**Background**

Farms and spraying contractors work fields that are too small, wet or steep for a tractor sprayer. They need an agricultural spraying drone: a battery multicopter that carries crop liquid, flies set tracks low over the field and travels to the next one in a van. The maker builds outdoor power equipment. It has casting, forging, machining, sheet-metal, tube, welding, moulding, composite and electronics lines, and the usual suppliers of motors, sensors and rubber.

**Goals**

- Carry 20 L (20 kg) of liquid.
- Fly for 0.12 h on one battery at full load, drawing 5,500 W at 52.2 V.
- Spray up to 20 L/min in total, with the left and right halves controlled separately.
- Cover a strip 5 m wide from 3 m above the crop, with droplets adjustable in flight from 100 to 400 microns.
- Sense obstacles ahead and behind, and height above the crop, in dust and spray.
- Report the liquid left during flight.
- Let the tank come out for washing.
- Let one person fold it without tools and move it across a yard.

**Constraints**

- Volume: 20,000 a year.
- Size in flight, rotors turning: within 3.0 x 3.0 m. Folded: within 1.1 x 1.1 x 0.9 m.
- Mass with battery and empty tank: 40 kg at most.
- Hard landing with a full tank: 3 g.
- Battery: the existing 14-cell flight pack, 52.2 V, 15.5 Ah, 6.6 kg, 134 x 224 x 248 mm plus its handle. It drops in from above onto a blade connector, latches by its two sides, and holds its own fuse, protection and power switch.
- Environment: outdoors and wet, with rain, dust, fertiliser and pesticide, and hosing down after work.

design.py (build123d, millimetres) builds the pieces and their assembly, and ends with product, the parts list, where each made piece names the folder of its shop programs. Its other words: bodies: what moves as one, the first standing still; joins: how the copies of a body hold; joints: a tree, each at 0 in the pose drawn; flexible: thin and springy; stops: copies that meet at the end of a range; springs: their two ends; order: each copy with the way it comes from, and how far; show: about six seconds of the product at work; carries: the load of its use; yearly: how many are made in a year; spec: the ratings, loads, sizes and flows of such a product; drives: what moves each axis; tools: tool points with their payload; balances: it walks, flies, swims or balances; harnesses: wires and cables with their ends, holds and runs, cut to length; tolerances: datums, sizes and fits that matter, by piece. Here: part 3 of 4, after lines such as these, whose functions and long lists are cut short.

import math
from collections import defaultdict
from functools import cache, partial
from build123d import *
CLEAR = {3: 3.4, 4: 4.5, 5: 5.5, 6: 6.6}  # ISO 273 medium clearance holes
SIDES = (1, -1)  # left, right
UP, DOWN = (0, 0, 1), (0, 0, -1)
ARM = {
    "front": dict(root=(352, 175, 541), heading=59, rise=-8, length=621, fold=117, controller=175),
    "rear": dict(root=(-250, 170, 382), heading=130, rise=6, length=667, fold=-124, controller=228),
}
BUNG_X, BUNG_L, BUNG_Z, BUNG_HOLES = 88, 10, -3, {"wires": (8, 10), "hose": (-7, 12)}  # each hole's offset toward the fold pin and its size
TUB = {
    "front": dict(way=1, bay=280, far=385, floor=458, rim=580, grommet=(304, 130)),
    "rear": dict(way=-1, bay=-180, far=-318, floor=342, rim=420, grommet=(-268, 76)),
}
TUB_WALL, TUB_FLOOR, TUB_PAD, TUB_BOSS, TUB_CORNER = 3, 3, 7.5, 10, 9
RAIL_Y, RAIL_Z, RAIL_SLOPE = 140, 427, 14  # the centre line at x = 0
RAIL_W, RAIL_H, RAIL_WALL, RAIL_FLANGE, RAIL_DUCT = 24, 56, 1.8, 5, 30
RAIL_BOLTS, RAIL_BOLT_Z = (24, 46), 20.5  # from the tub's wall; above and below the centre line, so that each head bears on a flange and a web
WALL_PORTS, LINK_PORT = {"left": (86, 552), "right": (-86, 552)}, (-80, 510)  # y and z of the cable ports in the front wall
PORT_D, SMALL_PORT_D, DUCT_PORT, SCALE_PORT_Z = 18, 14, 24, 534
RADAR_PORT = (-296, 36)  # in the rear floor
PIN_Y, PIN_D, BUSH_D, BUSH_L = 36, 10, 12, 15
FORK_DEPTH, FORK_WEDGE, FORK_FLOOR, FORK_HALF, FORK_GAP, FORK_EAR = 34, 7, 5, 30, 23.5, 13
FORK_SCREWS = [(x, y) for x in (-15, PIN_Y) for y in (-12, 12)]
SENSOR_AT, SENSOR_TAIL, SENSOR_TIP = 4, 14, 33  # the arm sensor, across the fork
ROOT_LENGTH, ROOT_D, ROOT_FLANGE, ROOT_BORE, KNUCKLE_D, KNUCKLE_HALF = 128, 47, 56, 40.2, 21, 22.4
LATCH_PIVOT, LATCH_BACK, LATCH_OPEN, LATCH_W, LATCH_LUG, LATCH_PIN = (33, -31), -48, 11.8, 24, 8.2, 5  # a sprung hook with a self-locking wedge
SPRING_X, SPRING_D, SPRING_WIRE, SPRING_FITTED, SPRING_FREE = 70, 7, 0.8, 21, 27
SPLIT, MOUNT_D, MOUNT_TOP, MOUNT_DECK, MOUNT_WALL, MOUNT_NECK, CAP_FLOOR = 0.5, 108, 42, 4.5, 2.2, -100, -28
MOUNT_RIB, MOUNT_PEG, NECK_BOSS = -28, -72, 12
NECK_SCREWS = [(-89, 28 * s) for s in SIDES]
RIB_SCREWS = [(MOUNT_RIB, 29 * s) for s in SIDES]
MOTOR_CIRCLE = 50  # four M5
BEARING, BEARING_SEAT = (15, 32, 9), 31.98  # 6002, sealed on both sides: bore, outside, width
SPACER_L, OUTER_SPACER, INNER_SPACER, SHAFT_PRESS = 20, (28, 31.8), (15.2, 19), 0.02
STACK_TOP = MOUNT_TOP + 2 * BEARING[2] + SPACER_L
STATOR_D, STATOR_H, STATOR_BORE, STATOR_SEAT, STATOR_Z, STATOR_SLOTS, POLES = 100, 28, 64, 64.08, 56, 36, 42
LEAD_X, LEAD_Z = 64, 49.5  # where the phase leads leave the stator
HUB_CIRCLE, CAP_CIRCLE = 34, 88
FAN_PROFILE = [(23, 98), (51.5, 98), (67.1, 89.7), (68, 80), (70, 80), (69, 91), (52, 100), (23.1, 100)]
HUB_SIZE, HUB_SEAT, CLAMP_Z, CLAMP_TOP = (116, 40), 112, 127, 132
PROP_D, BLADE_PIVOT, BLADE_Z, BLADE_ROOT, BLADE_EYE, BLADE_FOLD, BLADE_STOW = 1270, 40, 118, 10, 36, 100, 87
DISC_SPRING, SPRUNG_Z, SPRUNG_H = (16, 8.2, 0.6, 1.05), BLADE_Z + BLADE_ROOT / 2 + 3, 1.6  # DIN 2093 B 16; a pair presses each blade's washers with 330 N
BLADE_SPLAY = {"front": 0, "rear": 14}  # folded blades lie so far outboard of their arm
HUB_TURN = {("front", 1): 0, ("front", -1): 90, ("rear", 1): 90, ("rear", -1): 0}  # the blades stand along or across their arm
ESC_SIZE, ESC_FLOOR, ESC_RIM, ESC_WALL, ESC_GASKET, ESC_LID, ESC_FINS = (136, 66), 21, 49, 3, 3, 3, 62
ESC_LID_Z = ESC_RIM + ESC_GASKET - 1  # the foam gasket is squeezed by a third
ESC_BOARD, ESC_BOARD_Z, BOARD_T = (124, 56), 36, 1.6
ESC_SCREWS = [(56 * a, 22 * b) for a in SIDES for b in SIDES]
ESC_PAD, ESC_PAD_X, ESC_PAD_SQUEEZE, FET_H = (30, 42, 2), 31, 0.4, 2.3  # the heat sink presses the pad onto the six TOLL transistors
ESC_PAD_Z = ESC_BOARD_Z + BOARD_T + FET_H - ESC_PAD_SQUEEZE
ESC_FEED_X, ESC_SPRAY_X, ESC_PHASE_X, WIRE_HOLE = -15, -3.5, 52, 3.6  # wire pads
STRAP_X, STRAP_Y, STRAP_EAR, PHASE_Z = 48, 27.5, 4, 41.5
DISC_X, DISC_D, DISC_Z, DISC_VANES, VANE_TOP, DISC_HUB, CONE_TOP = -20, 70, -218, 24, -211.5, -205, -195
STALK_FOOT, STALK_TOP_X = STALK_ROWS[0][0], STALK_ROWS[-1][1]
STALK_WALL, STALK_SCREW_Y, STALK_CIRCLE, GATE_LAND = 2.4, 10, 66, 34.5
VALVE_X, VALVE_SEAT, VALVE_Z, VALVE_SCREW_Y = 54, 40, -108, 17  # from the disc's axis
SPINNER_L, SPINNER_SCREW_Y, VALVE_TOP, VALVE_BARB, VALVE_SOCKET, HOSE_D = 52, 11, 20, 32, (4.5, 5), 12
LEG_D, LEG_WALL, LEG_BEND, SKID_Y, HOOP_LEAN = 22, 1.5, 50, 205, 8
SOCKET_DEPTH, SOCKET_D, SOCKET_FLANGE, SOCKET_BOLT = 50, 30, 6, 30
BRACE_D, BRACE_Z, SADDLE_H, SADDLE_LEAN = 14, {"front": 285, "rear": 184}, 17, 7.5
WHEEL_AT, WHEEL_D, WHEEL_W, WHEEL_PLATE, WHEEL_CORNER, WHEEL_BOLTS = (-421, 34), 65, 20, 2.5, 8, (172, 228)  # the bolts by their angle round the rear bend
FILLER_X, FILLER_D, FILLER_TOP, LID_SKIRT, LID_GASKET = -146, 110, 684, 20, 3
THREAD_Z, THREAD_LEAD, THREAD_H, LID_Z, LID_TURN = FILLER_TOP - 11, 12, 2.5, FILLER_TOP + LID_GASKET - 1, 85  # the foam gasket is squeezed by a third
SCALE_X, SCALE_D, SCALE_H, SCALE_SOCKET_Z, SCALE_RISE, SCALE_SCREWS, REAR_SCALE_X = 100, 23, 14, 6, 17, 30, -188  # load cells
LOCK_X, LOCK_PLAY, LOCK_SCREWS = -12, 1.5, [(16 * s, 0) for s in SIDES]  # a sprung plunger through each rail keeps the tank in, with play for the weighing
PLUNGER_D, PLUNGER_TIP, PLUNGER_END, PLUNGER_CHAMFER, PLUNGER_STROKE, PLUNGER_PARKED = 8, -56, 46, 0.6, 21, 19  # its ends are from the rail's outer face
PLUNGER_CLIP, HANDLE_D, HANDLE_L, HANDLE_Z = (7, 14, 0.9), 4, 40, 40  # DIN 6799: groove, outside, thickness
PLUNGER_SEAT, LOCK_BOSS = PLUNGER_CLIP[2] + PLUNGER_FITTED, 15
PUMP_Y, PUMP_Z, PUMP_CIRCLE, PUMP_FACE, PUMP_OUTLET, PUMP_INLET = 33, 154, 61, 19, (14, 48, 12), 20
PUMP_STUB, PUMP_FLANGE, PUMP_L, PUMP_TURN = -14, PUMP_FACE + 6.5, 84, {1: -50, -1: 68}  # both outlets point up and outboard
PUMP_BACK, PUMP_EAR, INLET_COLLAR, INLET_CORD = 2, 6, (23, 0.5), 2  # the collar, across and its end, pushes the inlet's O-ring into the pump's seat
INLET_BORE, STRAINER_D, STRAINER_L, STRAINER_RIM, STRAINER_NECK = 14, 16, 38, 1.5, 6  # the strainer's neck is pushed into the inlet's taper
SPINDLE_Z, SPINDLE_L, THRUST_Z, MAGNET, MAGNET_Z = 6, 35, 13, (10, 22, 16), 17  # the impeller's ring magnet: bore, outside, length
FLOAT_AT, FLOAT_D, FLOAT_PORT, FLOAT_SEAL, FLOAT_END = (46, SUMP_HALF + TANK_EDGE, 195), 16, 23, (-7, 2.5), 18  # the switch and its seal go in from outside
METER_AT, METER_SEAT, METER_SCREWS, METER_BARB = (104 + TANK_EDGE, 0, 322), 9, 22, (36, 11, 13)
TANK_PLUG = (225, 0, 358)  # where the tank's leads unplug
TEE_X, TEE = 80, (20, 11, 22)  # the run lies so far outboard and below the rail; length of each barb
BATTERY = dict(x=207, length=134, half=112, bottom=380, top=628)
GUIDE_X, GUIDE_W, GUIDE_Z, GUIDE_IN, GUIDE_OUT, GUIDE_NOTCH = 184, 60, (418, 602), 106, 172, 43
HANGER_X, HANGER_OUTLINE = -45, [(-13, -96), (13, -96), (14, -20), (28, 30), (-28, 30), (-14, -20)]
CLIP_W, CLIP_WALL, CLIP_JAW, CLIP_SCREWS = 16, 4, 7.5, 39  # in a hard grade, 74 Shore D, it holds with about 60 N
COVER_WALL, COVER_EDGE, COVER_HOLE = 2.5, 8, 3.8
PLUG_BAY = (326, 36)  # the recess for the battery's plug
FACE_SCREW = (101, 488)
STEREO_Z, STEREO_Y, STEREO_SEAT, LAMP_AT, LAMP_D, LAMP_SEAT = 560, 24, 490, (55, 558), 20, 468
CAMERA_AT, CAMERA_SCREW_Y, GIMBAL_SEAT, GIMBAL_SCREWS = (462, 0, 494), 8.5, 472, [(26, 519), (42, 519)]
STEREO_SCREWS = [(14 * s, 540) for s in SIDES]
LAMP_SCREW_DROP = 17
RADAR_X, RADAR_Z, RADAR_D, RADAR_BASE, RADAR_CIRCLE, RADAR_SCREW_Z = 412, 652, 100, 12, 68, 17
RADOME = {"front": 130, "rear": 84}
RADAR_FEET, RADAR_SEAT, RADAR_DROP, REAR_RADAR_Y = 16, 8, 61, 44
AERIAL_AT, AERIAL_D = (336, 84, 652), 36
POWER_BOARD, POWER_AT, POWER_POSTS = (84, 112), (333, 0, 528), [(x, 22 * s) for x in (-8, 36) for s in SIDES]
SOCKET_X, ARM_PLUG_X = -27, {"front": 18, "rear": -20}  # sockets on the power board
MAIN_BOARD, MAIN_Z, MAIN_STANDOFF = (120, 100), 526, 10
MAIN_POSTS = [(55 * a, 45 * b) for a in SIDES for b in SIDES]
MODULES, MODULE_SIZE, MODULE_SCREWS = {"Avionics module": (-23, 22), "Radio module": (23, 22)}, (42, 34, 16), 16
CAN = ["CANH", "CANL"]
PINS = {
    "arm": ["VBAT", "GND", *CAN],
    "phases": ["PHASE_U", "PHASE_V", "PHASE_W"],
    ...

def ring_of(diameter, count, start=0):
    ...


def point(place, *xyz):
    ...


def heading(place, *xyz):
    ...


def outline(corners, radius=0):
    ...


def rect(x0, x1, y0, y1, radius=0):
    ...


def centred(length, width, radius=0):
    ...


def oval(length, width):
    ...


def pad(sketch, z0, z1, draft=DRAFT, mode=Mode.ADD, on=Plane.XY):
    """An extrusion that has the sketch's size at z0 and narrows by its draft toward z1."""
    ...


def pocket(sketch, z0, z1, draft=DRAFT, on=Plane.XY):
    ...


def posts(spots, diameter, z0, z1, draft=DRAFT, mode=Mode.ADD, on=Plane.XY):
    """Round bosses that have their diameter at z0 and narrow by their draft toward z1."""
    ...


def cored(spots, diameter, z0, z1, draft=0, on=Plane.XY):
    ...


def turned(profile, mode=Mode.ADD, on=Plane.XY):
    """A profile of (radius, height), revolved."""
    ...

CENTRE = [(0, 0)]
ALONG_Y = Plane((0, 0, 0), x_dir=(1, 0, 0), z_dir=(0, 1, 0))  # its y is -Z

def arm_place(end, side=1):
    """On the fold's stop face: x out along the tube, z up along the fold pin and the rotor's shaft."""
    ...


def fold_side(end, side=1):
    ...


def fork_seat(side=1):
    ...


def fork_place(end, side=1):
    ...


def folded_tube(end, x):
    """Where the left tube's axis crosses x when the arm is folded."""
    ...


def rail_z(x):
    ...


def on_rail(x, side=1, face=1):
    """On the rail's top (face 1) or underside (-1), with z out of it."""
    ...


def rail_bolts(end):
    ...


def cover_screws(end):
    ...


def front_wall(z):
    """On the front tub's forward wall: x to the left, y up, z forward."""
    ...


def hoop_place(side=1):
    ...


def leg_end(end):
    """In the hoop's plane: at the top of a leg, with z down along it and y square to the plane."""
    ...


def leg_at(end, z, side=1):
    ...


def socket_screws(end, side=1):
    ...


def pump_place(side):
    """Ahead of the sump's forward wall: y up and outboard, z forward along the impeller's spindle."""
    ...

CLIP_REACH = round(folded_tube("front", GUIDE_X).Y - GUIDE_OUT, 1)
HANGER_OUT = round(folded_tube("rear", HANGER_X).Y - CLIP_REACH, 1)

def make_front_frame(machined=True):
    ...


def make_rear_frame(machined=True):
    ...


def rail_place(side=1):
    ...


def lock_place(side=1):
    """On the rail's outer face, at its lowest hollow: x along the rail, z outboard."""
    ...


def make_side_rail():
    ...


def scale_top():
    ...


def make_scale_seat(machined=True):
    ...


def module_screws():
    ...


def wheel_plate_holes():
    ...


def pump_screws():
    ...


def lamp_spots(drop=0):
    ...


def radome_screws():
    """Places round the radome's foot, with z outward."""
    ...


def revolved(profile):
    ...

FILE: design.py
def strainer():
    neck = STRAINER_RIM + STRAINER_NECK
    with BuildPart() as part:
        posts(CENTRE, STRAINER_D, 0, -STRAINER_L, 0)
        chamfer(part.edges().sort_by(Axis.Z)[0], 1.8)
        posts(CENTRE, PUMP_INLET - 1, 0, STRAINER_RIM, 0)
        posts(CENTRE, INLET_BORE + 0.08, STRAINER_RIM, neck)
        cored(CENTRE, INLET_BORE - 2, neck, 0)
        cored(CENTRE, STRAINER_D - 2.4, 0, 2 - STRAINER_L)
        for z in (-4, -15, -26):
            for s in SIDES:
                pocket(rect(1.5 * s, STRAINER_D * s, -STRAINER_D, STRAINER_D), z, z - 9, 0)
    return part.part


def flow_meter():
    """Its back lies on z = 0, y is up; on each side a channel comes in at the lower barb and leaves at the upper one."""
    reach, y, z = METER_BARB
    with BuildPart() as part:
        pad(oval(84, 46).rotate(Axis.Z, 90), 0, 24, 0)
        fillet(part.edges().group_by(Axis.Z)[-1], 5)
        posts([(y, z), (-y, z)], 9.2, -reach, reach, 0, on=Plane.YZ)
        for s in SIDES:
            cored([(y, z), (-y, z)], 6.8, 12 * s, reach * s, on=Plane.YZ)
            cored([(12 * s, -z)], 7.4, -y - 4, y + 4, on=ALONG_Y)
        cored([(0, s * METER_SCREWS) for s in SIDES], CLEAR[3], 0, 3)
        cored([(0, s * METER_SCREWS) for s in SIDES], 9, 3, 24)
    return part.part


def hose_tee():
    y, z, reach = TEE
    with BuildPart() as part:
        pad(rect(-8, 8, -8, y + 4, 3), 0, 3, 0)
        posts([(y, z)], 9.2, -reach, reach, 0, on=Plane.YZ)
        posts([(0, y)], 14, 0, z + 8, 0)
        posts([(0, y)], 9.2, z, z + reach, 0)
        cored([(y, z)], 6.8, -reach, reach, on=Plane.YZ)
        cored([(0, y)], 7, z - 4, z + reach)
        cored(CENTRE, CLEAR[4], 0, 3)
    return part.part


def battery():
    b, rim = BATTERY, TUB["front"]["rim"]
    x0, x1, head = b["x"] - b["length"] / 2, b["x"] + b["length"] / 2, GUIDE_Z[1]
    with BuildPart() as part:
        pad(rect(x0, x1, -b["half"], b["half"], 14), b["bottom"], b["top"], 0)
        chamfer(part.edges().group_by(Axis.Z)[-1] + part.edges().group_by(Axis.Z)[0], 5)
        for y in range(-81, 82, 18):  # cooling flutes
            for x in (x0, x1):
                pocket(rect(x - 3, x + 3, y - 5, y + 5), b["bottom"] + 22, rim - 14, 0)
        pad(rect(x1 - 10, PLUG_BAY[0] - 5, 5 - PLUG_BAY[1], PLUG_BAY[1] - 5, 5), rim + 4, b["top"] - 6, 0)  # plug
        pocket(Pos(POWER_AT[0] + SOCKET_X, 0) * centred(12.4, 40.4), rim + 4, rim + 22, 0)
        pad(outline([(-78, b["top"] - 2), (78, b["top"] - 2), (56, b["top"] + 30), (-56, b["top"] + 30)]), b["x"] - 12, b["x"] + 12, 0, on=Plane.YZ)  # handle
        pocket(outline([(-60, b["top"]), (60, b["top"]), (47, b["top"] + 20), (-47, b["top"] + 20)]), x0, x1 - 12, 0, on=Plane.YZ)
        for s in SIDES:
            floor = GUIDE_IN - 0.3
            pocket(rect(GUIDE_X - GUIDE_W / 2 - 0.3, GUIDE_X + GUIDE_W / 2 + 0.3, floor * s, 120 * s), b["bottom"], head, 0)
            pocket(rect(GUIDE_X - 14, GUIDE_X + 14, (floor - 6) * s, 120 * s), head - 50, b["top"], 0)
            latch = [(floor - 2, head - 51), (floor, head - 51), (floor, head - 9), (floor + 1, head - 4), (floor + 1, head - 2.9), (floor, head - 2.9), (floor, b["top"] + 6), (floor - 2, b["top"] + 6)]
            pad(outline([(y * s, z) for y, z in latch]), GUIDE_X - 12, GUIDE_X + 12, 0, on=Plane.YZ)  # thumb latch
    return part.part


def battery_socket():
    top = TUB["front"]["rim"] + 3.5 - POWER_AT[2] - BOARD_T
    with BuildPart() as part:
        pad(centred(22, 56, 3), 0, top, 0)
        for y in (-18, -13, -8, 8, 13, 18):  # blades
            pad(Pos(0, y) * centred(12.4, 2), top, top + 16, 0)
        pad(centred(8, 5), top, top + 12, 0)
    return part.part


def module():
    length, width, high = MODULE_SIZE
    with BuildPart() as part:
        pad(centred(length, width, 3), 0, high, 0)
        for x in range(-15, 16, 6):
            pocket(Pos(x, 0) * centred(3, width), high, high - 3, 0)
        cored([(s * MODULE_SCREWS, 0) for s in SIDES], 3, 0, 7)
    return part.part


def radar_module(end):
    with BuildPart() as part:
        pad(centred(2 * RADAR_FEET + 10, 20, 3), 0, 3, 0)
        pad(centred(14, 76, 2), 2, RADOME[end] - 12, 0)
        cored([(s * RADAR_FEET, 0) for s in SIDES], CLEAR[3], 0, 3)
    return part.part


def aerial():
    r = AERIAL_D / 2
    return revolved([(0, -9), (6, -9), (6, 0), (r, 0), (r - 1, 25), (r - 4, 28), (0, 28)])


def stereo_camera():
    with BuildPart() as part:
        pad(Pos(0, STEREO_Z) * centred(70, 24, 6), STEREO_SEAT - 12, STEREO_SEAT + 13, 0, on=Plane.YZ)
        posts([(s * STEREO_Y, STEREO_Z) for s in SIDES], 14.6, STEREO_SEAT, STEREO_SEAT + 21, 0, on=Plane.YZ)
        pad(rect(-20, 20, STEREO_SCREWS[0][1] - 5, STEREO_Z, 3), STEREO_SEAT - 2, STEREO_SEAT, 0, on=Plane.YZ)
        cored(STEREO_SCREWS, 3.2, STEREO_SEAT - 2, STEREO_SEAT, on=Plane.YZ)
    return part.part


def lamp():
    r = LAMP_D / 2
    with BuildPart() as part:
        turned([(0, -6), (r, -6), (r, 19), (r - 2, 23), (r - 6, 25), (0, 25.5)])
        pad(rect(-5, 5, -LAMP_SCREW_DROP - 5, 0, 3), -2, 0, 0)
        cored([(0, -LAMP_SCREW_DROP)], 3.2, -2, 0)
    return part.part


def gimbal():
    x, z = GIMBAL_SEAT - CAMERA_AT[0], GIMBAL_SCREWS[0][1] - CAMERA_AT[2]
    with BuildPart() as part:
        posts(CENTRE, 24, 22, 36, 0, on=ALONG_Y)
        pad(rect(21, 47, z - 5, z + 5, 3), x - 2, x, 0, on=Plane.YZ)
        pad(rect(25, 35, 0, z), x - 2, x, 0, on=Plane.YZ)
        cored([(y, z) for y, _ in GIMBAL_SCREWS], 3.2, x - 2, x, on=Plane.YZ)
        cored(CENTRE, 6.06, 22, 33, on=ALONG_Y)
    return part.part


def gimbal_rotor():
    with BuildPart() as part:
        turned([(0, 4), (3.5, 4), (4, 4.5), (4, 15), (12, 15), (12, 21.7), (3, 21.7), (3, 32.9), (0, 32.9)], on=ALONG_Y)
    return part.part

def pilot_camera():
    with BuildPart() as part:
        turned([(0, -15), (13, -15), (16, -12), (16, 12), (13, 15), (4.02, 15), (4.02, 3), (0, 3)], on=ALONG_Y)
        turned([(0, 10), (9, 10), (9, 23), (7, 23), (6.5, 22), (0, 23)], on=Plane.YZ)
        cored([(CAMERA_SCREW_Y, 0)], 5, -16, 0, on=Plane.YZ)
    return part.part


# ---------------------------------------------------------------- where each copy goes, in the order of assembly

PLACES, BODIES, ORDER = defaultdict(list), defaultdict(list, frame=[]), []
JOINS, JOINTS, STOPS, DRIVES, SPRINGS = [], [], [], [], []
FLIP = Rot(180, 0, 0)
HAND = {1: "left", -1: "right"}
CORNERS = [(end, side) for end in ARM for side in SIDES]


def copy_of(piece, place, body):
    PLACES[piece].append(place)
    name = f"{piece}-{len(PLACES[piece])}"
    BODIES[body].append(name)
    return name


def step(steps, names, way, travel):
    steps.append({"put": names, "from": list(way), "travel": travel} if steps else {"put": names})


def put(steps, piece, place, way=UP, travel=40, body="frame"):
    """Fits one copy; the way that it comes from is in its own frame."""
    name = copy_of(piece, place, body)
    step(steps, [name], heading(place, *way), travel)
    return name


def fasten(steps, piece, places, body="frame", travel=None):
    """Screws that go into metal have a patch of thread lock."""
    length = float(piece.rpartition("x")[2]) if "x" in piece else 10
    return [put(steps, piece, place, UP, travel or length + 2, body) for place in places]


def pattern(place, spots, z, flip=False):
    return [place * Pos(x, y, z) * (FLIP if flip else Pos()) for x, y in spots]


def put_group(steps, name, members, way, travel):
    ORDER.append({"group": name, "steps": members})
    step(steps, ["@" + name], way, travel)


def hinge(name, on, moves, place, way=UP, **more):
    JOINTS.append({"name": name, "type": "hinge", "on": on, "moves": moves, "at": list(place.position), "axis": list(heading(place, *way)), **more})


def outboard(x, y, z, side):
    """With z out to that side and y up."""
    return Plane((x, y * side, z), x_dir=(-side, 0, 0), z_dir=(0, side, 0)).location


def motor_place(end, side):
    return arm_place(end, side) * Pos(ARM[end]["length"], 0, 0)


def bung_place(end, side):
    turn = fold_side(end, side)
    return arm_place(end, side) * Plane((BUNG_X, 0, 0), x_dir=(0, turn, 0), z_dir=(turn, 0, 0)).location


def controller_place(end, side):
    return motor_place(end, side) * Pos(-ARM[end]["controller"], 0, 0)


def tee_place(side):
    return on_rail(TEE_X, side, -1) * Rot(0, 0, 90 + 90 * side)


def scale_place(side):
    return on_rail(SCALE_X, side) * scale_top()


REAR_SCALE = Pos(REAR_SCALE_X, 0, TUB["rear"]["rim"]) * Rot(0, 0, 180)
MAIN_PLACE = front_wall(MAIN_Z) * Pos(0, 0, MAIN_STANDOFF)
METER_PLACE = Pos(METER_AT) * Plane.YZ.location * Pos(0, 0, METER_SEAT)
RADAR_PLACE = {"front": Pos(RADAR_X, 0, RADAR_Z),
               "rear": Plane((leg_at("rear", BRACE_Z["rear"]).X, REAR_RADAR_Y, BRACE_Z["rear"] - RADAR_DROP), x_dir=UP, z_dir=(0, -1, 0)).location}


def stowed(end, side):
    """An arm that is ready to fold: its latch pressed, and both blades laid back along it."""
    name = f"{end} {HAND[side]}"
    return {f"{name} latch": LATCH_OPEN, f"{name} rotor": 90 - HUB_TURN[end, side] + BLADE_SPLAY[end] * fold_side(end, side), f"{name} blade 1": BLADE_STOW, f"{name} blade 2": -BLADE_STOW}


def folded(end, side):
    return {**stowed(end, side), f"{end} {HAND[side]} fold": abs(ARM[end]["fold"])}


def build_rail(side):
    name, place, steps, lock = f"{HAND[side]} tank lock", lock_place(side), [], []
    rail = put(steps, "Side rail", rail_place(side))
    plunger, clip = put(lock, "Lock plunger", place, body=name), put(lock, "Plunger clip", place, (-1, 0, 0), 15, name)
    seat = place * Pos(0, 0, PLUNGER_CLIP[2])
    spring, housing = put(lock, "Plunger spring", seat, UP, 50), put(lock, "Plunger housing", place, UP, 50)
    JOINS.append([put(lock, "Plunger handle", place * Pos(0, -HANDLE_L / 2, HANDLE_Z) * ALONG_Y.location, UP, HANDLE_L, name), plunger, "press"])
    put_group(steps, name, lock, heading(place, *UP), 60)
    fasten(steps, "Tapping screw 4.2x38", pattern(place, LOCK_SCREWS, -RAIL_W, True))
    put_group(ORDER, f"{HAND[side]} rail", steps, (0, side, 0), 60)
    SPRINGS.append({"copy": spring, "from": ["frame", list(point(place, 0, 0, PLUNGER_SEAT))], "to": [name, list(seat.position)]})
    hinge(name, "frame", name, place, type="slide", range=[0, PLUNGER_STROKE])
    STOPS.extend([{"joint": name, "at": 0, "between": [clip, rail]}, {"joint": name, "at": PLUNGER_STROKE, "between": [clip, housing]}])


def build_frame():
    put(ORDER, "Front frame", Pos())
    for side in SIDES:
        build_rail(side)
    put(ORDER, "Rear frame", Pos(), UP, 90)
    for end, side in CORNERS:
        fasten(ORDER, "Screw M5x30", [outboard(x, RAIL_Y + RAIL_W / 2, z, side) for x, z in rail_bolts(end)])
        seat = fork_place(end, side) * fork_seat(side)
        put(ORDER, "Arm sensor", seat * Pos(SENSOR_AT, 0, 0))
        put(ORDER, "Sensor nut", seat * Pos(SENSOR_AT, 0, -TUB_PAD) * FLIP, UP, 10)
        put(ORDER, f"{HAND[side].title()} fork", fork_place(end, side), heading(fork_seat(side), *UP))
        fasten(ORDER, "Screw M6x14", pattern(seat, FORK_SCREWS, FORK_FLOOR), travel=45)
        x, y = TUB[end]["grommet"]
        put(ORDER, "Grommet", Pos(x, y * side, TUB[end]["floor"]), DOWN, 12)
    for y, z in WALL_PORTS.values():
        put(ORDER, "Grommet", front_wall(z) * Pos(y, 0, 0) * FLIP, DOWN, 12)
    put(ORDER, "Small grommet", front_wall(LINK_PORT[1]) * Pos(LINK_PORT[0], 0, 0) * FLIP, DOWN, 12)
    put(ORDER, "Small grommet", Pos(*RADAR_PORT, TUB["rear"]["floor"]), DOWN, 12)


def build_radar(steps, end):
    place, radar = RADAR_PLACE[end], []
    put(radar, "Radar base", place)
    put(radar, "Small grommet", place, DOWN, 12)
    put(radar, f"{end.title()} radar module", place * Pos(0, 0, RADAR_SEAT))
    fasten(radar, "Screw M3x8", pattern(place, [(s * RADAR_FEET, 0) for s in SIDES], RADAR_SEAT + 3))
    put(radar, f"{end.title()} radome", place, UP, RADOME[end])
    fasten(radar, "Screw M3x8", [place * p for p in radome_screws()])
    put_group(steps, f"{end} radar", radar, heading(place, *UP), 30)
    fasten(steps, "Screw M4x10", pattern(place, ring_of(RADAR_CIRCLE, 3), -COVER_WALL, True))


def build_landing_gear():
    for side in SIDES:
        gear, plane, hand = [], hoop_place(side), HAND[side]
        put(gear, f"{hand.title()} hoop", plane)
        for end in ARM:
            top = plane * leg_end(end) * Rot(0, 0, 90 - 90 * side)
            put(gear, f"{end.title()} {hand} socket", top, DOWN, SOCKET_DEPTH + 5)
            land = SOCKET_D / 2 + 0.6
            fasten(gear, "Screw M5x40", [top * Pos(land, 0, SOCKET_BOLT) * Rot(0, 90, 0)])
            fasten(gear, "Lock nut M5", [top * Pos(-land, 0, SOCKET_BOLT) * Rot(0, -90, 0)])
        axle = plane * Pos(WHEEL_AT)
        put(gear, "Wheel plate", axle * Pos(0, 0, -LEG_D / 2 - WHEEL_PLATE), DOWN)
        step(gear, [copy_of("Wheel", axle, f"{hand} wheel"), copy_of("Wheel sleeve", axle * Pos(0, 0, -LEG_D / 2), "frame")], heading(axle, *UP), 30)
        put(gear, "Wheel plate", axle * Pos(0, 0, LEG_D / 2))
        outside = side * (LEG_D / 2 + WHEEL_PLATE)
        fasten(gear, "Screw M5x35", pattern(axle, wheel_plate_holes(), -outside, side > 0))
        fasten(gear, "Lock nut M5", pattern(axle, wheel_plate_holes(), outside, side < 0))
        hinge(f"{hand} wheel", "frame", f"{hand} wheel", axle)
        put_group(ORDER, f"{hand} skid", gear, DOWN, 60)
        for end in ARM:
            fasten(ORDER, "Screw M6x16", pattern(Pos(), socket_screws(end, side), TUB[end]["floor"] - SOCKET_FLANGE, True))
    for end, z in BRACE_Z.items():
        for side in SIDES:
            down = heading(hoop_place(side) * leg_end(end), *UP)
            out = (Vector(0, side, 0) - down * down.Y * side).normalized()
            for way in SIDES:
                put(ORDER, "Brace saddle", Plane(leg_at(end, z, side), x_dir=down * way, z_dir=out * way).location)
        cross = []
        put(cross, f"{end.title()} brace", outboard(leg_at(end, z).X, 0, z, 1))
        if end == "rear":
            put(cross, "Radar hanger", RADAR_PLACE[end], DOWN, 160)
            put(cross, "Set screw", RADAR_PLACE[end] * Pos(RADAR_DROP + BRACE_D / 2 + 6, 0, -10) * Rot(0, 90, 0), UP, 10)
            build_radar(cross, end)
        put_group(ORDER, f"{end} brace", cross, (TUB[end]["way"], 0, 0), 80)
        fasten(ORDER, "Screw M6x45", [outboard(leg_at(end, z).X, leg_at(end, z).Y + SADDLE_H, z, side) for side in SIDES])


def build_rail_fittings():
    for side in SIDES:
        for piece, end, x, y, face in (("Battery guide", "front", GUIDE_X, GUIDE_IN, GUIDE_OUT), ("Clip hanger", "rear", HANGER_X, RAIL_Y + RAIL_W / 2, HANGER_OUT)):
            put(ORDER, piece, outboard(x, y, rail_z(x), side), UP, 70)
            rail, bolts = outboard(x, RAIL_Y, rail_z(x), side), [(0, s * RAIL_BOLT_Z) for s in SIDES]
            fasten(ORDER, "Screw M5x35", pattern(rail, bolts, RAIL_W / 2 + 4), travel=55)
            fasten(ORDER, "Lock nut M5", pattern(rail, bolts, -RAIL_W / 2, True))
            clip = outboard(x, face, folded_tube(end, x).Z, side)
            put(ORDER, "Arm clip", clip * Pos(0, 0, CLIP_REACH) * Rot(0, -90, 0) * (FLIP if end == "rear" else Pos()), (1, 0, 0))
            fasten(ORDER, "Tapping screw 4.2x16", pattern(clip, [(0, s * CLIP_SCREWS) for s in SIDES], CLIP_WALL))
        put(ORDER, "Scale seat", on_rail(SCALE_X, side))
        fasten(ORDER, "Screw M4x10", pattern(on_rail(SCALE_X, side), [(s * SCALE_SCREWS, 0) for s in SIDES], 4))
        put(ORDER, "Load cell", scale_place(side))
        put(ORDER, "Hose tee", tee_place(side))
        fasten(ORDER, "Screw M4x10", pattern(tee_place(side), CENTRE, 3))
    put(ORDER, "Load cell", REAR_SCALE)


def build_boards():
    place, power, main = Pos(POWER_AT), [], []
    fasten(ORDER, "Power standoff", pattern(place, POWER_POSTS, -60), travel=130)
    JOINS.append([put(power, "Power board", place), put(power, "Battery socket", place * Pos(SOCKET_X, 0, BOARD_T)), "solder"])
    put_group(ORDER, "power board", power, UP, 80)
    fasten(ORDER, "Screw M4x10", pattern(place, POWER_POSTS, BOARD_T), travel=90)
    fasten(ORDER, "Board standoff", pattern(MAIN_PLACE, MAIN_POSTS, -MAIN_STANDOFF))
    put(main, "Distribution board", MAIN_PLACE)
    for piece, (x, y) in MODULES.items():
        put(main, piece, MAIN_PLACE * Pos(x, y, BOARD_T))
    fasten(main, "Screw M3x8", pattern(MAIN_PLACE, module_screws(), 0, True))
    put_group(ORDER, "distribution board", main, heading(MAIN_PLACE, *UP), 40)
    fasten(ORDER, "Screw M3x8", pattern(MAIN_PLACE, MAIN_POSTS, BOARD_T))


def build_motor(place, name, hub_turn):
    arm, rotor, motor, bell = f"{name} arm", f"{name} rotor", [], []
    base = put(motor, "Motor base", place, body=arm)
    for z in (STACK_TOP - BEARING[2], MOUNT_TOP):
        rings = [copy_of("Bearing outer ring", place * Pos(0, 0, z), arm), copy_of("Bearing inner ring", place * Pos(0, 0, z), rotor)]
        step(motor, rings, heading(place, *DOWN), 45)
        JOINS.append([rings[0], base, "press"])
        if z > MOUNT_TOP:
            put(motor, "Outer spacer", place * Pos(0, 0, z - SPACER_L), DOWN, 40, arm)
            put(motor, "Inner spacer", place * Pos(0, 0, z - SPACER_L), DOWN, 40, rotor)
    wound = put(motor, "Motor stator", place, UP, 45, arm)
    cup = put(bell, "Rotor bell", place, body=rotor)
    magnets, shaft = put(bell, "Motor magnet ring", place, DOWN, 40, rotor), put(bell, "Rotor shaft", place, UP, 65, rotor)
    put_group(motor, f"{name} bell", bell, heading(place, *UP), 60)
    put(motor, "Shaft retainer", place * Pos(0, 0, MOUNT_TOP) * FLIP, body=rotor)
    fasten(motor, "Screw M6x14", pattern(place, CENTRE, MOUNT_TOP - 2.5, True), rotor)
    put(motor, "Fan cover", place * Rot(0, 0, hub_turn), body=rotor)
    fasten(motor, "Screw M3x8", pattern(place, ring_of(CAP_CIRCLE, 4, 45), FAN_PROFILE[-1][1]), rotor)
    mount = put(motor, "Motor mount", place, DOWN, 30, arm)
    fasten(motor, "Screw M5x14", pattern(place, ring_of(MOTOR_CIRCLE, 4, 45), MOUNT_TOP - MOUNT_DECK, True), arm, 55)
    JOINS.extend([[wound, base, "press"], [magnets, cup, "glue"], [shaft, cup, "press"]])
    hinge(rotor, arm, rotor, place * Pos(0, 0, STATOR_Z))
    DRIVES.append({"joint": rotor, "by": [wound, magnets], "rated": 10, "peak": 18, "speed": 14400, "brake": False})
    return motor, mount


def build_atomizer(place, name):
    arm, spinner, axis, stalk, head, disc = f"{name} arm", f"{name} atomizer", place * Pos(DISC_X, 0, 0), [], [], []
    housing, motor = put(head, "Atomizer housing", axis, body=arm), [copy_of("Atomizer motor", axis, arm), copy_of("Atomizer motor shaft", axis, spinner)]
    step(head, motor, heading(axis, *UP), 60)
    fasten(head, "Screw M3x8", pattern(axis, [(0, s * SPINNER_SCREW_Y) for s in SIDES], STALK_FOOT - 3, True), arm, 55)
    JOINS.append([put(disc, "Atomizer disc", axis, body=spinner), put(disc, "Disc cone", axis, body=spinner), "weld"])
    put_group(head, f"{name} disc", disc, heading(axis, *DOWN), 40)
    fasten(head, "Lock nut M5", pattern(axis, CENTRE, DISC_Z, True), spinner)
    pipe = put(head, "Feed pipe", axis, (1, 0, 0), 25, arm)  # once the valve is screwed on, each leg locks the other in its seat
    JOINS.extend([[pipe, housing, "press"], [pipe, put(head, "Spray valve", axis * Pos(VALVE_SEAT, 0, VALVE_Z), UP, 20, arm), "press"]])
    cap = put(stalk, "Mount cap", place, body=arm)
    put(stalk, "Stalk", axis, DOWN, 20, arm)
    fasten(stalk, "Tapping screw 4.2x16", pattern(axis, [(STALK_TOP_X, s * STALK_SCREW_Y) for s in SIDES], CAP_FLOOR + 3), arm, 45)
    put_group(stalk, f"{name} spray head", head, heading(axis, *DOWN), 120)
    fasten(stalk, "Tapping screw 2.9x9.5", pattern(axis, ring_of(STALK_CIRCLE, 3, 60), STALK_FOOT - 3, True), arm)
    fasten(stalk, "Tapping screw 3.5x16", pattern(axis * Plane.YZ.location, [(s * VALVE_SCREW_Y, VALVE_Z) for s in SIDES], VALVE_SEAT + 3), arm, 30)
    hinge(spinner, arm, spinner, axis * Pos(0, 0, STALK_FOOT + 20))
    DRIVES.append({"joint": spinner, "by": motor, "rated": 0.12, "peak": 0.3, "speed": 72000, "brake": False})
    return stalk, cap


def build_controller(steps, place, arm, tube):
    put(steps, "Saddle seal", place, body=arm)
    tray = put(steps, "Controller tray", place, body=arm)
    JOINS.append([put(steps, "Lead seal", place, (1, 0, 0), 10, arm), tray, "press"])
    for s in SIDES:
        strap = put(steps, "Controller strap", place * Pos(s * STRAP_X, 0, 0), DOWN, 30, arm)
        fasten(steps, "Tapping screw 4.2x16", pattern(place, [(s * STRAP_X, y * STRAP_Y) for y in SIDES], -SPLIT - STRAP_EAR, True), arm)
        JOINS.append([strap, tube, "clamp"])
    put(steps, "Controller board", place * Pos(0, 0, ESC_BOARD_Z), body=arm)
    lid = []
    sink = put(lid, "Controller heat sink", place, body=arm)
    JOINS.append([tray, tube, "clamp"])
    for piece, at in (("Thermal pad", (ESC_PAD_X, 0, ESC_PAD_Z)), ("Controller gasket", (0, 0, ESC_LID_Z - ESC_GASKET))):  # both are self-adhesive
        JOINS.append([put(lid, piece, place * Pos(at), DOWN, 20, arm), sink, "glue"])
    put_group(steps, f"{arm} heat sink", lid, heading(place, *UP), 30)
    fasten(steps, "Sealing screw 2.9x25", pattern(place, ESC_SCREWS, ESC_LID_Z + ESC_LID), arm)


def build_arm(end, side):
    name, place, turn, k = f"{end} {HAND[side]}", arm_place(end, side), fold_side(end, side), CORNERS.index((end, side))
    arm, steps, pin = f"{name} arm", [], place * Pos(0, PIN_Y * turn, 0)
    root = put(steps, "Arm root A" if turn > 0 else "Arm root B", place, body=arm)
    for flip in (Pos(), FLIP):
        JOINS.append([put(steps, "Fold bush", pin * flip * Pos(0, 0, KNUCKLE_HALF), UP, 20, arm), root, "press"])
    tube = put(steps, f"{end.title()} arm tube", place, (1, 0, 0), 70, arm)
    JOINS.append([put(steps, "Arm bung", bung_place(end, side) * Pos(0, 0, -BUNG_L / 2), (0, 0, turn), ARM[end]["length"], arm), tube, "press"])
    for build, way, unit in ((partial(build_motor, hub_turn=HUB_TURN[end, side]), UP, "motor"), (build_atomizer, DOWN, "stalk")):
        members, half = build(motor_place(end, side), name)
        put_group(steps, f"{name} {unit}", members, heading(place, *way), 40)
        JOINS.append([half, tube, "clamp"])
    fasten(steps, "Screw M5x20", pattern(motor_place(end, side), NECK_SCREWS, -NECK_BOSS, True), arm)
    fasten(steps, "Screw M5x40", pattern(motor_place(end, side), RIB_SCREWS, CAP_FLOOR, True), arm)
    build_controller(steps, controller_place(end, side), arm, tube)
    put_group(ORDER, arm, steps, heading(place, 1, 0, 0), 40)
    put(ORDER, "Fold pin", pin * Pos(0, 0, FORK_HALF), UP, 80)
    put(ORDER, "Lock nut M8", pin * FLIP * Pos(0, 0, FORK_HALF), UP, 15)
    flank, body = place * Rot(90 - 90 * turn, 0, 0), f"{name} latch"
    seat, pivot = flank * Pos(SPRING_X, LATCH_BACK + 3, 0) * ALONG_Y.location, flank * Pos(LATCH_PIVOT)
    spring = put(ORDER, "Latch spring", seat, DOWN, 20, arm)
    latch, fork = put(ORDER, "Arm latch", flank * Pos(0, LATCH_BACK, 0) * ALONG_Y.location, DOWN, 30, body), f"{HAND[side].title()} fork-{k // 2 + 1}"
    JOINS.extend([[tube, root, "glue"], [put(ORDER, "Latch pin", pivot * Pos(0, 0, -LATCH_W / 2), UP, LATCH_W + 4, body), latch, "press"]])
    SPRINGS.append({"copy": spring, "from": [arm, list(point(seat, 0, 0, SPRING_FITTED))], "to": [body, list(seat.position)]})
    fold, clip = abs(ARM[end]["fold"]), f"Arm clip-{k % 2 * 2 + k // 2 + 1}"
    hinge(f"{name} fold", "frame", arm, pin, (0, 0, turn), range=[0, fold], after={**stowed(end, side), **(folded("rear", side) if end == "front" else {})}, holds_by=[latch, fork])
    hinge(body, arm, body, pivot, range=[0, LATCH_OPEN])
    STOPS.extend([{"joint": f"{name} fold", "at": 0, "between": [root, fork]}, {"joint": f"{name} fold", "at": fold, "between": [tube, clip]},
                  {"joint": body, "at": 0, "between": [latch, fork]}, {"joint": body, "at": LATCH_OPEN, "between": [latch, root]}])


def build_propeller(end, side):
    name, place = f"{end} {HAND[side]}", motor_place(end, side) * Rot(0, 0, HUB_TURN[end, side])
    rotor, face = f"{name} rotor", BLADE_Z + BLADE_ROOT / 2
    pivots = [place * Rot(0, 0, turn) * Pos(BLADE_PIVOT, 0, 0) for turn in (0, 180)]
    put(ORDER, "Blade hub", place, body=rotor)
    for k, pivot in enumerate(pivots, 1):
        put(ORDER, "Friction washer", pivot * Pos(0, 0, HUB_SEAT), body=rotor)
        blade = put(ORDER, "Propeller blade CW" if fold_side(end, side) > 0 else "Propeller blade CCW", pivot * Pos(0, 0, BLADE_Z), body=f"{name} blade {k}")
        upper = put(ORDER, "Friction washer", pivot * Pos(0, 0, face), body=rotor)
        put(ORDER, "Pressure washer", pivot * Pos(0, 0, face + 1), body=rotor)
        for flip, way in ((FLIP, DOWN), (Pos(), UP)):
            put(ORDER, "Disc spring", pivot * Pos(0, 0, SPRUNG_Z + SPRUNG_H / 2) * flip, way, body=rotor)
        hinge(f"{name} blade {k}", rotor, f"{name} blade {k}", pivot * Pos(0, 0, BLADE_Z), range=[-BLADE_FOLD, BLADE_FOLD], holds_by=[upper, blade])
    put(ORDER, "Blade clamp", place, body=rotor)
    fasten(ORDER, "Blade bolt", [pivot * Pos(0, 0, CLAMP_TOP) for pivot in pivots], rotor, 40)
    fasten(ORDER, "Screw M5x40", pattern(place, ring_of(HUB_CIRCLE, 4, 45), CLAMP_TOP), rotor)


def build_covers():
    face, top, forward = [], [], Plane.YZ.location
    put(face, "Front cover", Pos())
    put(face, "Stereo camera", Pos(), (-1, 0, 0), 130)
    for y, z in lamp_spots():
        put(face, "Lamp", forward * Pos(y, z, LAMP_SEAT), DOWN, 120)
    unit = [copy_of("Gimbal motor", Pos(CAMERA_AT), "frame"), copy_of("Gimbal rotor", Pos(CAMERA_AT), "camera")]
    head = [{"put": unit}]
    put(head, "Pilot camera", Pos(CAMERA_AT), (0, -1, 0), 15, "camera")
    put(head, "Set screw", Pos(CAMERA_AT) * Pos(-10, CAMERA_SCREW_Y) * Rot(0, -90, 0), UP, 14, "camera")
    put_group(face, "gimbal", head, (-1, 0, 0), 110)
    for spots, seat in ((STEREO_SCREWS, STEREO_SEAT), (lamp_spots(LAMP_SCREW_DROP), LAMP_SEAT), (GIMBAL_SCREWS, GIMBAL_SEAT)):
        fasten(face, "Tapping screw 2.9x9.5", pattern(forward, spots, seat - 2, True), travel=115)
    hinge("camera tilt", "frame", "camera", Pos(CAMERA_AT) * Pos(0, 27, 0), (0, 1, 0), range=[-30, 60])
    DRIVES.append({"joint": "camera tilt", "by": unit, "rated": 0.02, "peak": 0.05, "speed": 90, "brake": False})
    put(top, "Top cover", Pos())
    build_radar(top, "front")
    x, y, z = AERIAL_AT
    for side in SIDES:
        put(top, "RTK antenna", Pos(x, y * side, z))
        put(top, "Antenna nut", Pos(x, y * side, z - COVER_WALL) * FLIP, UP, 80)
    put_group(ORDER, "top cover", top, UP, 80)
    put_group(ORDER, "front cover", face, (1, 0, 0), 80)
    fasten(ORDER, "Screw M3x8", pattern(front_wall(FACE_SCREW[1]), [(s * FACE_SCREW[0], 0) for s in SIDES], 3))
    put(ORDER, "Tail cover", Pos())
    for end in ARM:
        fasten(ORDER, "Screw M3x8", pattern(Pos(), cover_screws(end), TUB[end]["rim"] + COVER_WALL))


def build_tank():
    steps = []
    tank = put(steps, "Tank", Pos())
    for side in SIDES:  # hot-plate welded all round each port; the inserts are heat-set
        seat = put(steps, "Pump seat", pump_place(side) * Plane((0, 0, 0), x_dir=pump_screws()[0], z_dir=UP).location)
        JOINS.append([seat, tank, "weld"])
        JOINS.extend([put(steps, "Seat insert", at, UP, 10), seat, "press"] for at in pattern(pump_place(side), pump_screws()[::2], PUMP_EAR))
    for side in SIDES:
        name, place, pump, runner = f"{HAND[side]} pump", pump_place(side), [], []
        JOINS.append([put(pump, "Pump cup", place), put(pump, "Impeller spindle", place * Pos(0, 0, SPINDLE_Z), DOWN), "press"])
        # The impeller is one body with the drive magnet that pulls it round through the cup's wall
        bush, magnet, impeller = (put(runner, piece, place, body=name) for piece in ("Impeller bush", "Impeller magnet", "Impeller"))
        put_group(pump, f"{name} impeller", runner, heading(place, *DOWN), 35)
        put(pump, "Thrust washer", place * Pos(0, 0, THRUST_Z), DOWN, 20)
        put(pump, "Pump O ring", place * Pos(0, 0, PUMP_FACE - 0.6), DOWN, 20)
        head = put(pump, "Pump head", place, DOWN, 30)
        motor = [copy_of("Pump motor", place, "frame"), copy_of("Pump drive magnet", place, name)]
        step(pump, motor, heading(place, *UP), 35)
        fasten(pump, "Tapping screw 3.5x16", pattern(place, pump_screws()[1::2], PUMP_FLANGE))
        put(pump, "Inlet gasket", place * Pos(0, 0, INLET_COLLAR[1] - INLET_CORD / 2), DOWN, 20)
        JOINS.append([put(pump, "Strainer", place * Pos(0, 0, PUMP_STUB - STRAINER_RIM), DOWN, 15), head, "press"])
        put_group(steps, name, pump, heading(place, *UP), 65)
        fasten(steps, "Screw M3x25", pattern(place, pump_screws()[::2], PUMP_FLANGE))
        JOINS.extend([impeller, insert, "overmould"] for insert in (magnet, bush))
        hinge(name, "frame", name, place * Pos(0, 0, 30))
        DRIVES.append({"joint": name, "by": motor, "rated": 0.15, "peak": 0.3, "speed": 54000, "brake": False})
    switch, port = [], outboard(*FLOAT_AT, 1)
    for piece, z in (("Level switch", 0), ("Switch gasket", 0), ("Switch nut", FLOAT_SEAL[1])):
        put(switch, piece, port * Pos(0, 0, z))
    put_group(steps, "level switch", switch, heading(port, *UP), 50)
    JOINS.append([put(steps, "Meter seat", METER_PLACE * Pos(0, 0, -METER_SEAT)), tank, "weld"])
    put(steps, "Flow meter", METER_PLACE)
    fasten(steps, "Tapping screw 2.9x9.5", pattern(METER_PLACE, [(0, s * METER_SCREWS) for s in SIDES], 3), travel=35)
    lid, place = [], Pos(FILLER_X, 0, LID_Z)
    cap, gasket = put(lid, "Tank cap", place, body="cap"), put(lid, "Cap gasket", place * FLIP, body="cap")
    put(lid, "Vent valve", place, DOWN, 30, "cap")
    put_group(steps, "tank cap", lid, UP, 40)
    steps[-1]["turn"] = {"at": list(place.position), "axis": list(UP), "angle": LID_TURN}
    JOINS.append([gasket, cap, "press"])  # it sits only lightly on its rim, and the lugs keep it in
    hinge("cap", "frame", "cap", place, type="screw", pitch=THREAD_LEAD, range=[0, LID_TURN], comes_out=True, holds_by=[gasket, tank])
    put_group(ORDER, "tank", steps, UP, 560)
    ORDER[-1]["aside"] = {copy: [0, PLUNGER_PARKED * side, 0] for side in SIDES for copy in BODIES[f"{HAND[side]} tank lock"]}  # both plungers are parked meanwhile
    JOINS.extend([tank, f"Load cell-{k}", "rests"] for k in (1, 2, 3))
    pack = put(ORDER, "Battery", Pos(), UP, 320)
    JOINS.extend([pack, f"Battery guide-{k}", "snap"] for k in (1, 2))


build_frame()
build_landing_gear()
build_rail_fittings()
build_boards()
for corner in CORNERS:
    build_arm(*corner)
build_covers()
build_tank()
for corner in CORNERS:
    build_propeller(*corner)


# ---------------------------------------------------------------- wires and hoses
# VBAT    52.2 V, 115 A in a loaded hover: battery (fuse and power switch inside; the switch cuts all drives), power board, one XT90 for each arm
# VSPRAY  52.2 V, 3 A, fused 5 A on each speed controller: that arm's atomizer; VVALVE, fused 0.5 A there: its valve
# VAUX    52.2 V, 6 A, fused 10 A on the power board: the link and the distribution board; fused there: VPUMP_L and VPUMP_R, 4 A each, and VRADAR, 1 A, for both radars
# +12V    1 A, from the distribution board: cameras, lamps, flow meter, latch sensors.  +5V, 1 A: avionics, radio, load cells
# Rotor motors: the bridge of their speed controller, by the phase leads; commands come over CAN in the arm harness, and a timeout stops the motor
# Atomizers (own driver, PWM) and valves (low-side switch): speed controller, by the stalk harness
# Pumps (own driver, PWM), flow meter (CAN) and level switch: spray controller on the distribution board, by the spray and tank harnesses
# Latch sensors, load cells and rear radar: sensor harnesses.  Gimbal (own driver), stereo camera and lamps: nose harness

HARNESSES = []
FREE = {  # the free lengths of each harness, in the order of its runs
    "front arm": [21, 95, 100, 222, 368],
    "rear arm": [21, 100, 703, 280, 362],
    "front phases": [62],
    "rear phases": [122],
    "front stalk": [165, 150, 122],
    "rear stalk": [220, 150, 122],
    "front hose": [400, 631],
    "rear hose": [462, 677],
    "left sensors": [78, 33, 82, 160, 111, 695, 157, 150, 190, 145],
    "right sensors": [78, 33, 82, 160, 111, 696, 157, 135],
    "link": [125, 80],
    "nose": [49, 120, 110, 145, 135],
    "front radar": [110],
    "left antenna": [180],
    "right antenna": [155],
    "spray": [120, 180],
    "tank": [81, 120, 292, 199, 199],
    "pump hose": [208],
    "tank hose": [190],
}
SUPPLIES = ("VBAT", "VAUX", "VSPRAY", "VVALVE", "VPUMP_L", "VPUMP_R", "VRADAR")
COLOURS = {"GND": "black", "CANH": "yellow", "CANL": "green"}
SENSOR_CABLE, BUS_CABLE, MOTOR_CABLE, PAIR = ("3x0.14 cable", 3.5), ("4x0.14 twisted pair cable", 4), ("3x0.5 cable", 5), ("2x0.14 cable", 3)


def colour(net):
    return COLOURS.get(net, "red" if net[0] == "+" or net in SUPPLIES else "white")


def spot(place, *xyz):
    return list(point(place, *xyz))


def end_on(copy, by, place, at, out, **more):
    """A unit's own lead is threaded with a bare end, and gets its housing or its solder joint afterwards."""
    return {"on": copy, "by": by, "at": spot(place, *at), "out": list(heading(place, *out)), **({"fitted_in_place": True} if by == "lead" else {}), **more}


def hold(place, at, along, **how):
    return {**how, "at": spot(place, *at), "along": list(heading(place, *along))}


def through_rail(side, out, up):
    """Along the rail's duct from front to rear, so far off its centre line."""
    return [[x, (RAIL_Y + out) * side, rail_z(x) + up] for x in range(TUB["front"]["bay"] - 10, TUB["rear"]["bay"], -40)]


def cable(kind, start, stop, nets, first=1):
    """Its cores take the pins from first on at its start, and from 1 on at its other end."""
    cores = [[net, str(first + k), str(k + 1), colour(net)] for k, net in enumerate(nets[first - 1:][:int(kind[0][0])])]
    return {"kind": kind[0], "d": kind[1], "from": start, "to": stop, "cores": [[*core, 2.9 if kind == MOTOR_CABLE and k < 2 else 0.2] for k, core in enumerate(cores)]}


def harness(name, kind, after, ends, holds, runs, **contents):
    """Each ... in a run takes the next of the kind's free lengths."""
    lengths = iter(FREE.get(kind, ()))
    fill = lambda via: [next(lengths, 0) if item is ... else item for item in via]
    runs = [{**run, "via": fill(run["via"])} if isinstance(run, dict) else fill(run) for run in runs]
    HARNESSES.append({"name": name.capitalize(), "after": after, "ends": ends, "holds": holds, "runs": runs, **contents})


def hose(name, kind, after, start, stop, holds, runs):
    harness(name, kind, after, {"in": start, "out": stop}, holds, runs, cables=[{"kind": "white PU hose", "d": HOSE_D, "from": "in", "to": "out"}])

def wire_arm(end, side):
    name, k, turn, tub = f"{end} {HAND[side]}", CORNERS.index((end, side)) + 1, fold_side(end, side), TUB[end]
    arm, motor, esc, board = arm_place(end, side), motor_place(end, side), controller_place(end, side), f"Controller board-{k}"
    at = lambda x, y, z: [x, y * side, z]
    bung = lambda what: hold(arm, (BUNG_X, BUNG_HOLES[what][0] * turn, BUNG_Z), (1, 0, 0), by=f"Arm bung-{k}")
    pads = lambda ref, way: {"board": board, "ref": ref, "out": list(heading(esc, *way)), "fitted_in_place": True}
    tray, hung, n = f"Controller tray-{k}", f"Lock nut M8-{k}", SIDES.index(side) + 1
    plug = lambda ref, keyed: {"board": "Power board-1", "ref": ref, "keyed": keyed, "after": hung, "fitted_in_place": True}
    x, window = POWER_AT[0] + ARM_PLUG_X[end], spot(arm, 48, 7 * turn, -20)

    ends = {"power": plug(f"J{k + 1}", "all four are alike, on one rail"), "bus": plug(f"J{k + 5}", "all four are alike, on one bus"), "esc": pads("J1", DOWN)}
    holds = {"y": hold(Pos(), at(x, 98, 531), at(0, 1, -0.6)), "floor": hold(Pos(), at(*tub["grommet"], tub["floor"] + TUB_FLOOR / 2), DOWN, by=f"Grommet-{k}", after=hung), "bung": bung("wires")}
    if end == "front":
        duct, inside, loop = {}, [at(338, 116, 505)], [at(314, 134, 424), at(348, 166, 456)]
    else:
        duct = {"in": f"Side rail-{n}"}
        inside, loop = [at(304, RAIL_Y + 2, 510), *through_rail(side, 3, 4), at(-198, RAIL_Y + 3, 385), at(-200, 108, 396), at(-264, 78, 384)], [at(-272, 110, 295), at(-282, 172, 320)]
    wires = [["VBAT", "power.2", "esc.1", "AWG10 silicone red", 29], ["GND", "power.1", "esc.2", "AWG10 silicone black", 29]]
    wires += [[net, f"bus.{pin}", f"esc.{pin + 2}", f"AWG24 silicone {colour(net)}", 0.05] for pin, net in enumerate(CAN, 1)]
    harness(f"{name} arm", f"{end} arm", tray, ends, holds,
            [["power", ..., "y"], {"via": ["bus", ..., at(x + 8, 55, 552), "y"], "cover": "twisted"}, {"via": ["y", ..., *inside, "floor"], **duct},
             {"via": ["floor", ..., *loop, window, "bung"], "cover": "braid"},
             {"via": ["bung", ..., spot(esc, -90, 8 * turn, 2), spot(esc, ESC_FEED_X, 0, 5), "esc"], "cover": "braid", "dressed": True}], wires=wires)

    leads = end_on(f"Motor stator-{k}", "lead", motor, (-LEAD_X, 0, LEAD_Z), (-1, 0, 0), row=list(heading(motor, 0, -1, 0)), pitch=6.5)
    harness(f"{name} phases", f"{end} phases", board, {"esc": pads("J3", (1, 0, 0)), "motor": leads}, {}, [["esc", ..., "motor"]],
            wires=[[net, f"esc.{pin}", f"motor.{pin}", "AWG10 silicone black", 35] for pin, net in enumerate(PINS["phases"], 1)])

    ends = {"esc": pads("J2", DOWN), "disc": end_on(f"Atomizer motor-{k}", "lead", motor, (DISC_X, 0, STALK_FOOT + SPINNER_L), UP),
            "valve": end_on(f"Spray valve-{k}", "M5 3", motor * Pos(VALVE_SOCKET), (DISC_X + VALVE_SEAT, 0, VALVE_Z + VALVE_TOP), UP)}
    harness(f"{name} stalk", f"{end} stalk", tray, ends, {"y": hold(motor, (-48, 0, -9), (1, 0, 0))},
            [["esc", ..., spot(esc, 35, 8 * turn, 0), "y"], ["y", ..., spot(motor, DISC_X + STALK_TOP_X, 0, CAP_FLOOR), "disc"], ["y", ..., spot(motor, 0, 8, -12), spot(motor, 21, 8, -30), "valve"]],
            cables=[cable(MOTOR_CABLE, "esc", "disc", PINS["spray"]), cable(PAIR, "esc", "valve", PINS["spray"], 4)])

    (y, z, reach), way = TEE, -side * tub["way"]
    slack = [at(160, 164, 396), at(250, 162, 408), at(335, 172, 460)] if end == "front" else [at(-45, 140, 372), at(-160, 178, 315), at(-240, 200, 325)]
    hose(f"{name} hose", f"{end} hose", hung, end_on(f"Hose tee-{n}", "fitting", tee_place(side), (reach * way, y, z), (way, 0, 0)),
         end_on(f"Spray valve-{k}", "fitting", motor, (DISC_X + VALVE_X, 0, VALVE_Z + VALVE_BARB), UP), {"bung": bung("hose")},
         [{"via": ["in", ..., *slack, spot(arm, 32, -6 * turn, -20), "bung"], **({"cover": "braid"} if end == "rear" else {})},
          ["bung", ..., spot(esc, 0, -7 * turn, -7), spot(motor, -24, 0, 9), spot(motor, 31, 0, -28), "out"]])


def wire_sensors(side):
    hand, n = HAND[side], SIDES.index(side) + 1
    at, nets, (y, z) = lambda x, y, z: [x, y * side, z], PINS[hand], WALL_PORTS[hand]
    seat = lambda end: fork_place(end, side) * fork_seat(side)
    latch = lambda end, k: end_on(f"Arm sensor-{k}", "JST GH 3", seat(end), (SENSOR_AT, 0, -SENSOR_TAIL), DOWN, row=list(heading(seat(end), 1, 0, 0)))
    ends = {"plug": {"board": "Distribution board-1", "ref": f"J{n + 1}", "fitted_in_place": True}, "front": latch("front", n), "rear": latch("rear", n + 2),
            "scale": end_on(f"Load cell-{n}", "M5 3", scale_place(side), (SCALE_D / 2, 0, SCALE_SOCKET_Z), (1, 0, 0))}
    holds = {"wall": hold(front_wall(z), (y, 0, -TUB_WALL / 2), DOWN, by=f"Grommet-{n + 4}"), "fore": hold(Pos(), at(352, 86, 560), (-1, 0, 0)), "aft": hold(Pos(), at(-200, 75, 366), at(0, -1, 0)),
             "rail": hold(on_rail(240, side), (0, 0, 2), (-1, 0, 0), by="tape", on=f"Side rail-{n}")}
    runs = [["plug", ..., at(422, 68, 548), "wall", ..., "fore"], ["fore", ..., at(316, 102, 560), "front"], ["fore", ..., at(308, 96, 562), at(296, 132, 542), at(280, RAIL_Y, SCALE_PORT_Z), "rail", ..., "scale"],
            {"via": ["fore", ..., at(296, 88, 548), at(296, 104, 502), at(296, RAIL_Y - 4, 497), *through_rail(side, -4, -5), at(-199, RAIL_Y - 3, 375), at(-200, 100, 366), "aft"], "in": f"Side rail-{n}"},
            ["aft", ..., at(-216, 42, 362), at(-232, 70, 360), at(-212, 118, 370), "rear"]]
    cables = [cable(SENSOR_CABLE, "plug", to, nets, first) for to, first in (("front", 1), ("rear", 4), ("scale", 7))]
    if side > 0:
        ends["radar"] = end_on("Rear radar module-1", "lead", RADAR_PLACE["rear"], (0, 0, RADAR_SEAT), DOWN)
        holds |= {"floor": hold(Pos(), (*RADAR_PORT, TUB["rear"]["floor"] + TUB_FLOOR / 2), DOWN, by="Small grommet-2"),
                  "brace": hold(RADAR_PLACE["rear"], (RADAR_DROP, BRACE_D / 2 + 2.2, -50), DOWN, tie="Rear brace-1")}
        runs.append(["aft", ..., [-235, 30, 378], [-285, 34, 370], "floor", ..., "brace", ..., spot(RADAR_PLACE["rear"], 25, 4, -68), "radar"])
        cables.append(cable(BUS_CABLE, "plug", "radar", nets, 10))
    else:
        ends["tail"] = end_on("Load cell-3", "M5 3", REAR_SCALE, (SCALE_D / 2, 0, SCALE_SOCKET_Z), (1, 0, 0))
        runs.append(["aft", ..., [-226, -22, 378], [-240, 0, 408], "tail"])
        cables.append(cable(SENSOR_CABLE, "plug", "tail", nets, 10))
    harness(f"{hand} sensors", f"{hand} sensors", "@distribution board", ends, holds, runs, cables=cables)


def wire_nose():
    main = lambda ref, **more: {"board": "Distribution board-1", "ref": ref, **more}
    y, z = LINK_PORT
    harness("link", "link", "@distribution board", {"power": {"board": "Power board-1", "ref": "J10"}, "main": main("J1", fitted_in_place=True)},
            {"wall": hold(front_wall(z), (y, 0, -TUB_WALL / 2), UP, by="Small grommet-1")}, [["power", ..., [368, -35, 562], [370, -66, 535], "wall", ..., [428, -66, 515], "main"]],
            wires=[[net, f"power.{n}", f"main.{n}", f"AWG{24 if net in CAN else 20} silicone {colour(net)}", 0.05 if net in CAN else 3] for n, net in enumerate(PINS["link"], 1)])

    back = (-1, 0, 0)
    ends = {"plug": main("J5"), "stereo": end_on("Stereo camera-1", "lead", Pos(), (STEREO_SEAT - 12, 0, STEREO_Z), back), "gimbal": end_on("Gimbal motor-1", "lead", Pos(CAMERA_AT), (-12, 29, 0), back)}
    ends |= {HAND[s]: end_on(f"Lamp-{n}", "lead", Pos(), (LAMP_SEAT - 6, LAMP_AT[0] * s, LAMP_AT[1]), back) for n, s in enumerate(SIDES, 1)}
    harness("nose", "nose", "@top cover", ends, {"y": hold(Pos(), (428, -16, 535), DOWN)},
            [["plug", ..., "y"], ["y", ..., [432, 5, 515], [440, 8, 550], "stereo"], ["y", ..., [422, -5, 490], [424, 22, 490], "gimbal"],
             ["y", ..., [424, 20, 508], [428, 55, 540], "left"], ["y", ..., [436, -38, 500], [436, -56, 540], "right"]],
            cables=[cable(kind, "plug", to, PINS["nose"], first) for kind, to, first in ((BUS_CABLE, "stereo", 1), (BUS_CABLE, "gimbal", 5), (PAIR, "left", 9), (PAIR, "right", 11))])

    harness("front radar", "front radar", "@top cover", {"plug": main("J6"), "radar": end_on("Front radar module-1", "lead", RADAR_PLACE["front"], (0, 0, RADAR_SEAT), DOWN)}, {},
            [["plug", ..., [424, 16, 595], "radar"]], cables=[cable(BUS_CABLE, "plug", "radar", PINS["radar"])])
    (u, v), (x, y, z) = MODULES["Avionics module"], AERIAL_AT
    for n, side in enumerate(SIDES, 1):
        ends = {"module": end_on("Avionics module-1", "U.FL", MAIN_PLACE, (u + 18 * side, v + 10, BOARD_T + MODULE_SIZE[2]), UP, exit=list(UP), keyed="marked L and R"),
                "aerial": end_on(f"RTK antenna-{n}", "lead", Pos(), (x, y * side, z - 9), DOWN)}
        harness(f"{HAND[side]} antenna", f"{HAND[side]} antenna", "@top cover", ends, {}, [["module", ..., [400, 30 * side - 15, 605], [355, 70 * side, 608], "aerial"]],
                cables=[{"kind": "coax", "d": 1.4, "from": "module", "to": "aerial"}])


def wire_tank():
    nets, (reach, y, z) = PINS["tank"], METER_BARB
    pair = lambda way, mate: {"by": "Micro-Fit 2x6", "at": list(TANK_PLUG), "out": [way, 0, 0], "row": [0, 1, 0], "mates": mate}
    size = lambda n: 20 if n in (1, 2, 4, 5) else 24
    harness("spray", "spray", "@distribution board", {"main": {"board": "Distribution board-1", "ref": "J4"}, "pair": pair(1, "Tank.pair")},
            {"floor": hold(Pos(), (350, 0, TUB["front"]["floor"] - 4), (-1, 0, 0), by="tape", on="Front frame-1")},
            [["main", ..., [428, 0, 466], [400, 0, 450], "floor"], {"via": ["floor", ..., [302, 0, 420], [285, 0, 366], "pair"], "cover": "braid"}],
            wires=[[net, f"main.{n}", f"pair.{n}", f"AWG{size(n)} silicone {colour(net)}", 2.7 if size(n) == 20 else 0.1] for n, net in enumerate(nets, 1)])
    ends = {"pair": pair(-1, "Spray.pair"), "meter": end_on("Flow meter-1", "lead", METER_PLACE, (0, -42, 10), (0, -1, 0)), "level": end_on("Level switch-1", "lead", outboard(*FLOAT_AT, 1), (0, 0, FLOAT_END), UP)}
    ends |= {HAND[s]: end_on(f"Pump motor-{n}", "lead", pump_place(s), (0, 0, PUMP_L), UP) for n, s in enumerate(SIDES, 1)}
    harness("tank", "tank", "@tank", ends, {"y": hold(METER_PLACE, (0, -4, 29.5), (0, -1, 0), tie="Flow meter-1")},
            [["pair", ..., "y"], ["y", ..., [172, 0, 275], [156, 0, 256], "meter"], ["y", ..., [165, 25, 240], [125, 40, 205], [80, 101, 212], [55, 112, 198], "level"]]
            + [["y", ..., [202, 30 * s, 190], HAND[s]] for s in SIDES],
            cables=[cable(kind, "pair", to, nets, first) for kind, to, first in ((MOTOR_CABLE, "left", 1), (MOTOR_CABLE, "right", 4), (BUS_CABLE, "meter", 7), (PAIR, "level", 11))])
    for n, side in enumerate(SIDES, 1):
        barb = lambda height: end_on("Flow meter-1", "fitting", METER_PLACE, (reach * side, height, z), (side, 0, 0))
        hose(f"{HAND[side]} pump hose", "pump hose", "@tank", end_on(f"Pump head-{n}", "fitting", pump_place(side), PUMP_OUTLET, (0, 1, 0)), barb(-y), {}, [["in", ..., [130, 112 * side, 250], "out"]])
        hose(f"{HAND[side]} tank hose", "tank hose", "@tank", barb(y), end_on(f"Hose tee-{n}", "fitting", tee_place(side), (0, TEE[0], TEE[1] + TEE[2]), UP), {}, [["in", ..., [130, 130 * side, 325], "out"]])


for corner in CORNERS:
    wire_arm(*corner)
for hand in SIDES:
    wire_sensors(hand)
wire_nose()
wire_tank()


def copies(piece, shape):
    return [place * shape for place in PLACES[piece]]


if __name__ == "__main__":
    assembly = Compound(children=[
        *copies("Front frame", make_front_frame()),  # Front frame
        *copies("Rear frame", make_rear_frame()),  # Rear frame
        *copies("Side rail", make_side_rail()),  # Side rail
        *copies("Scale seat", make_scale_seat()),  # Scale seat
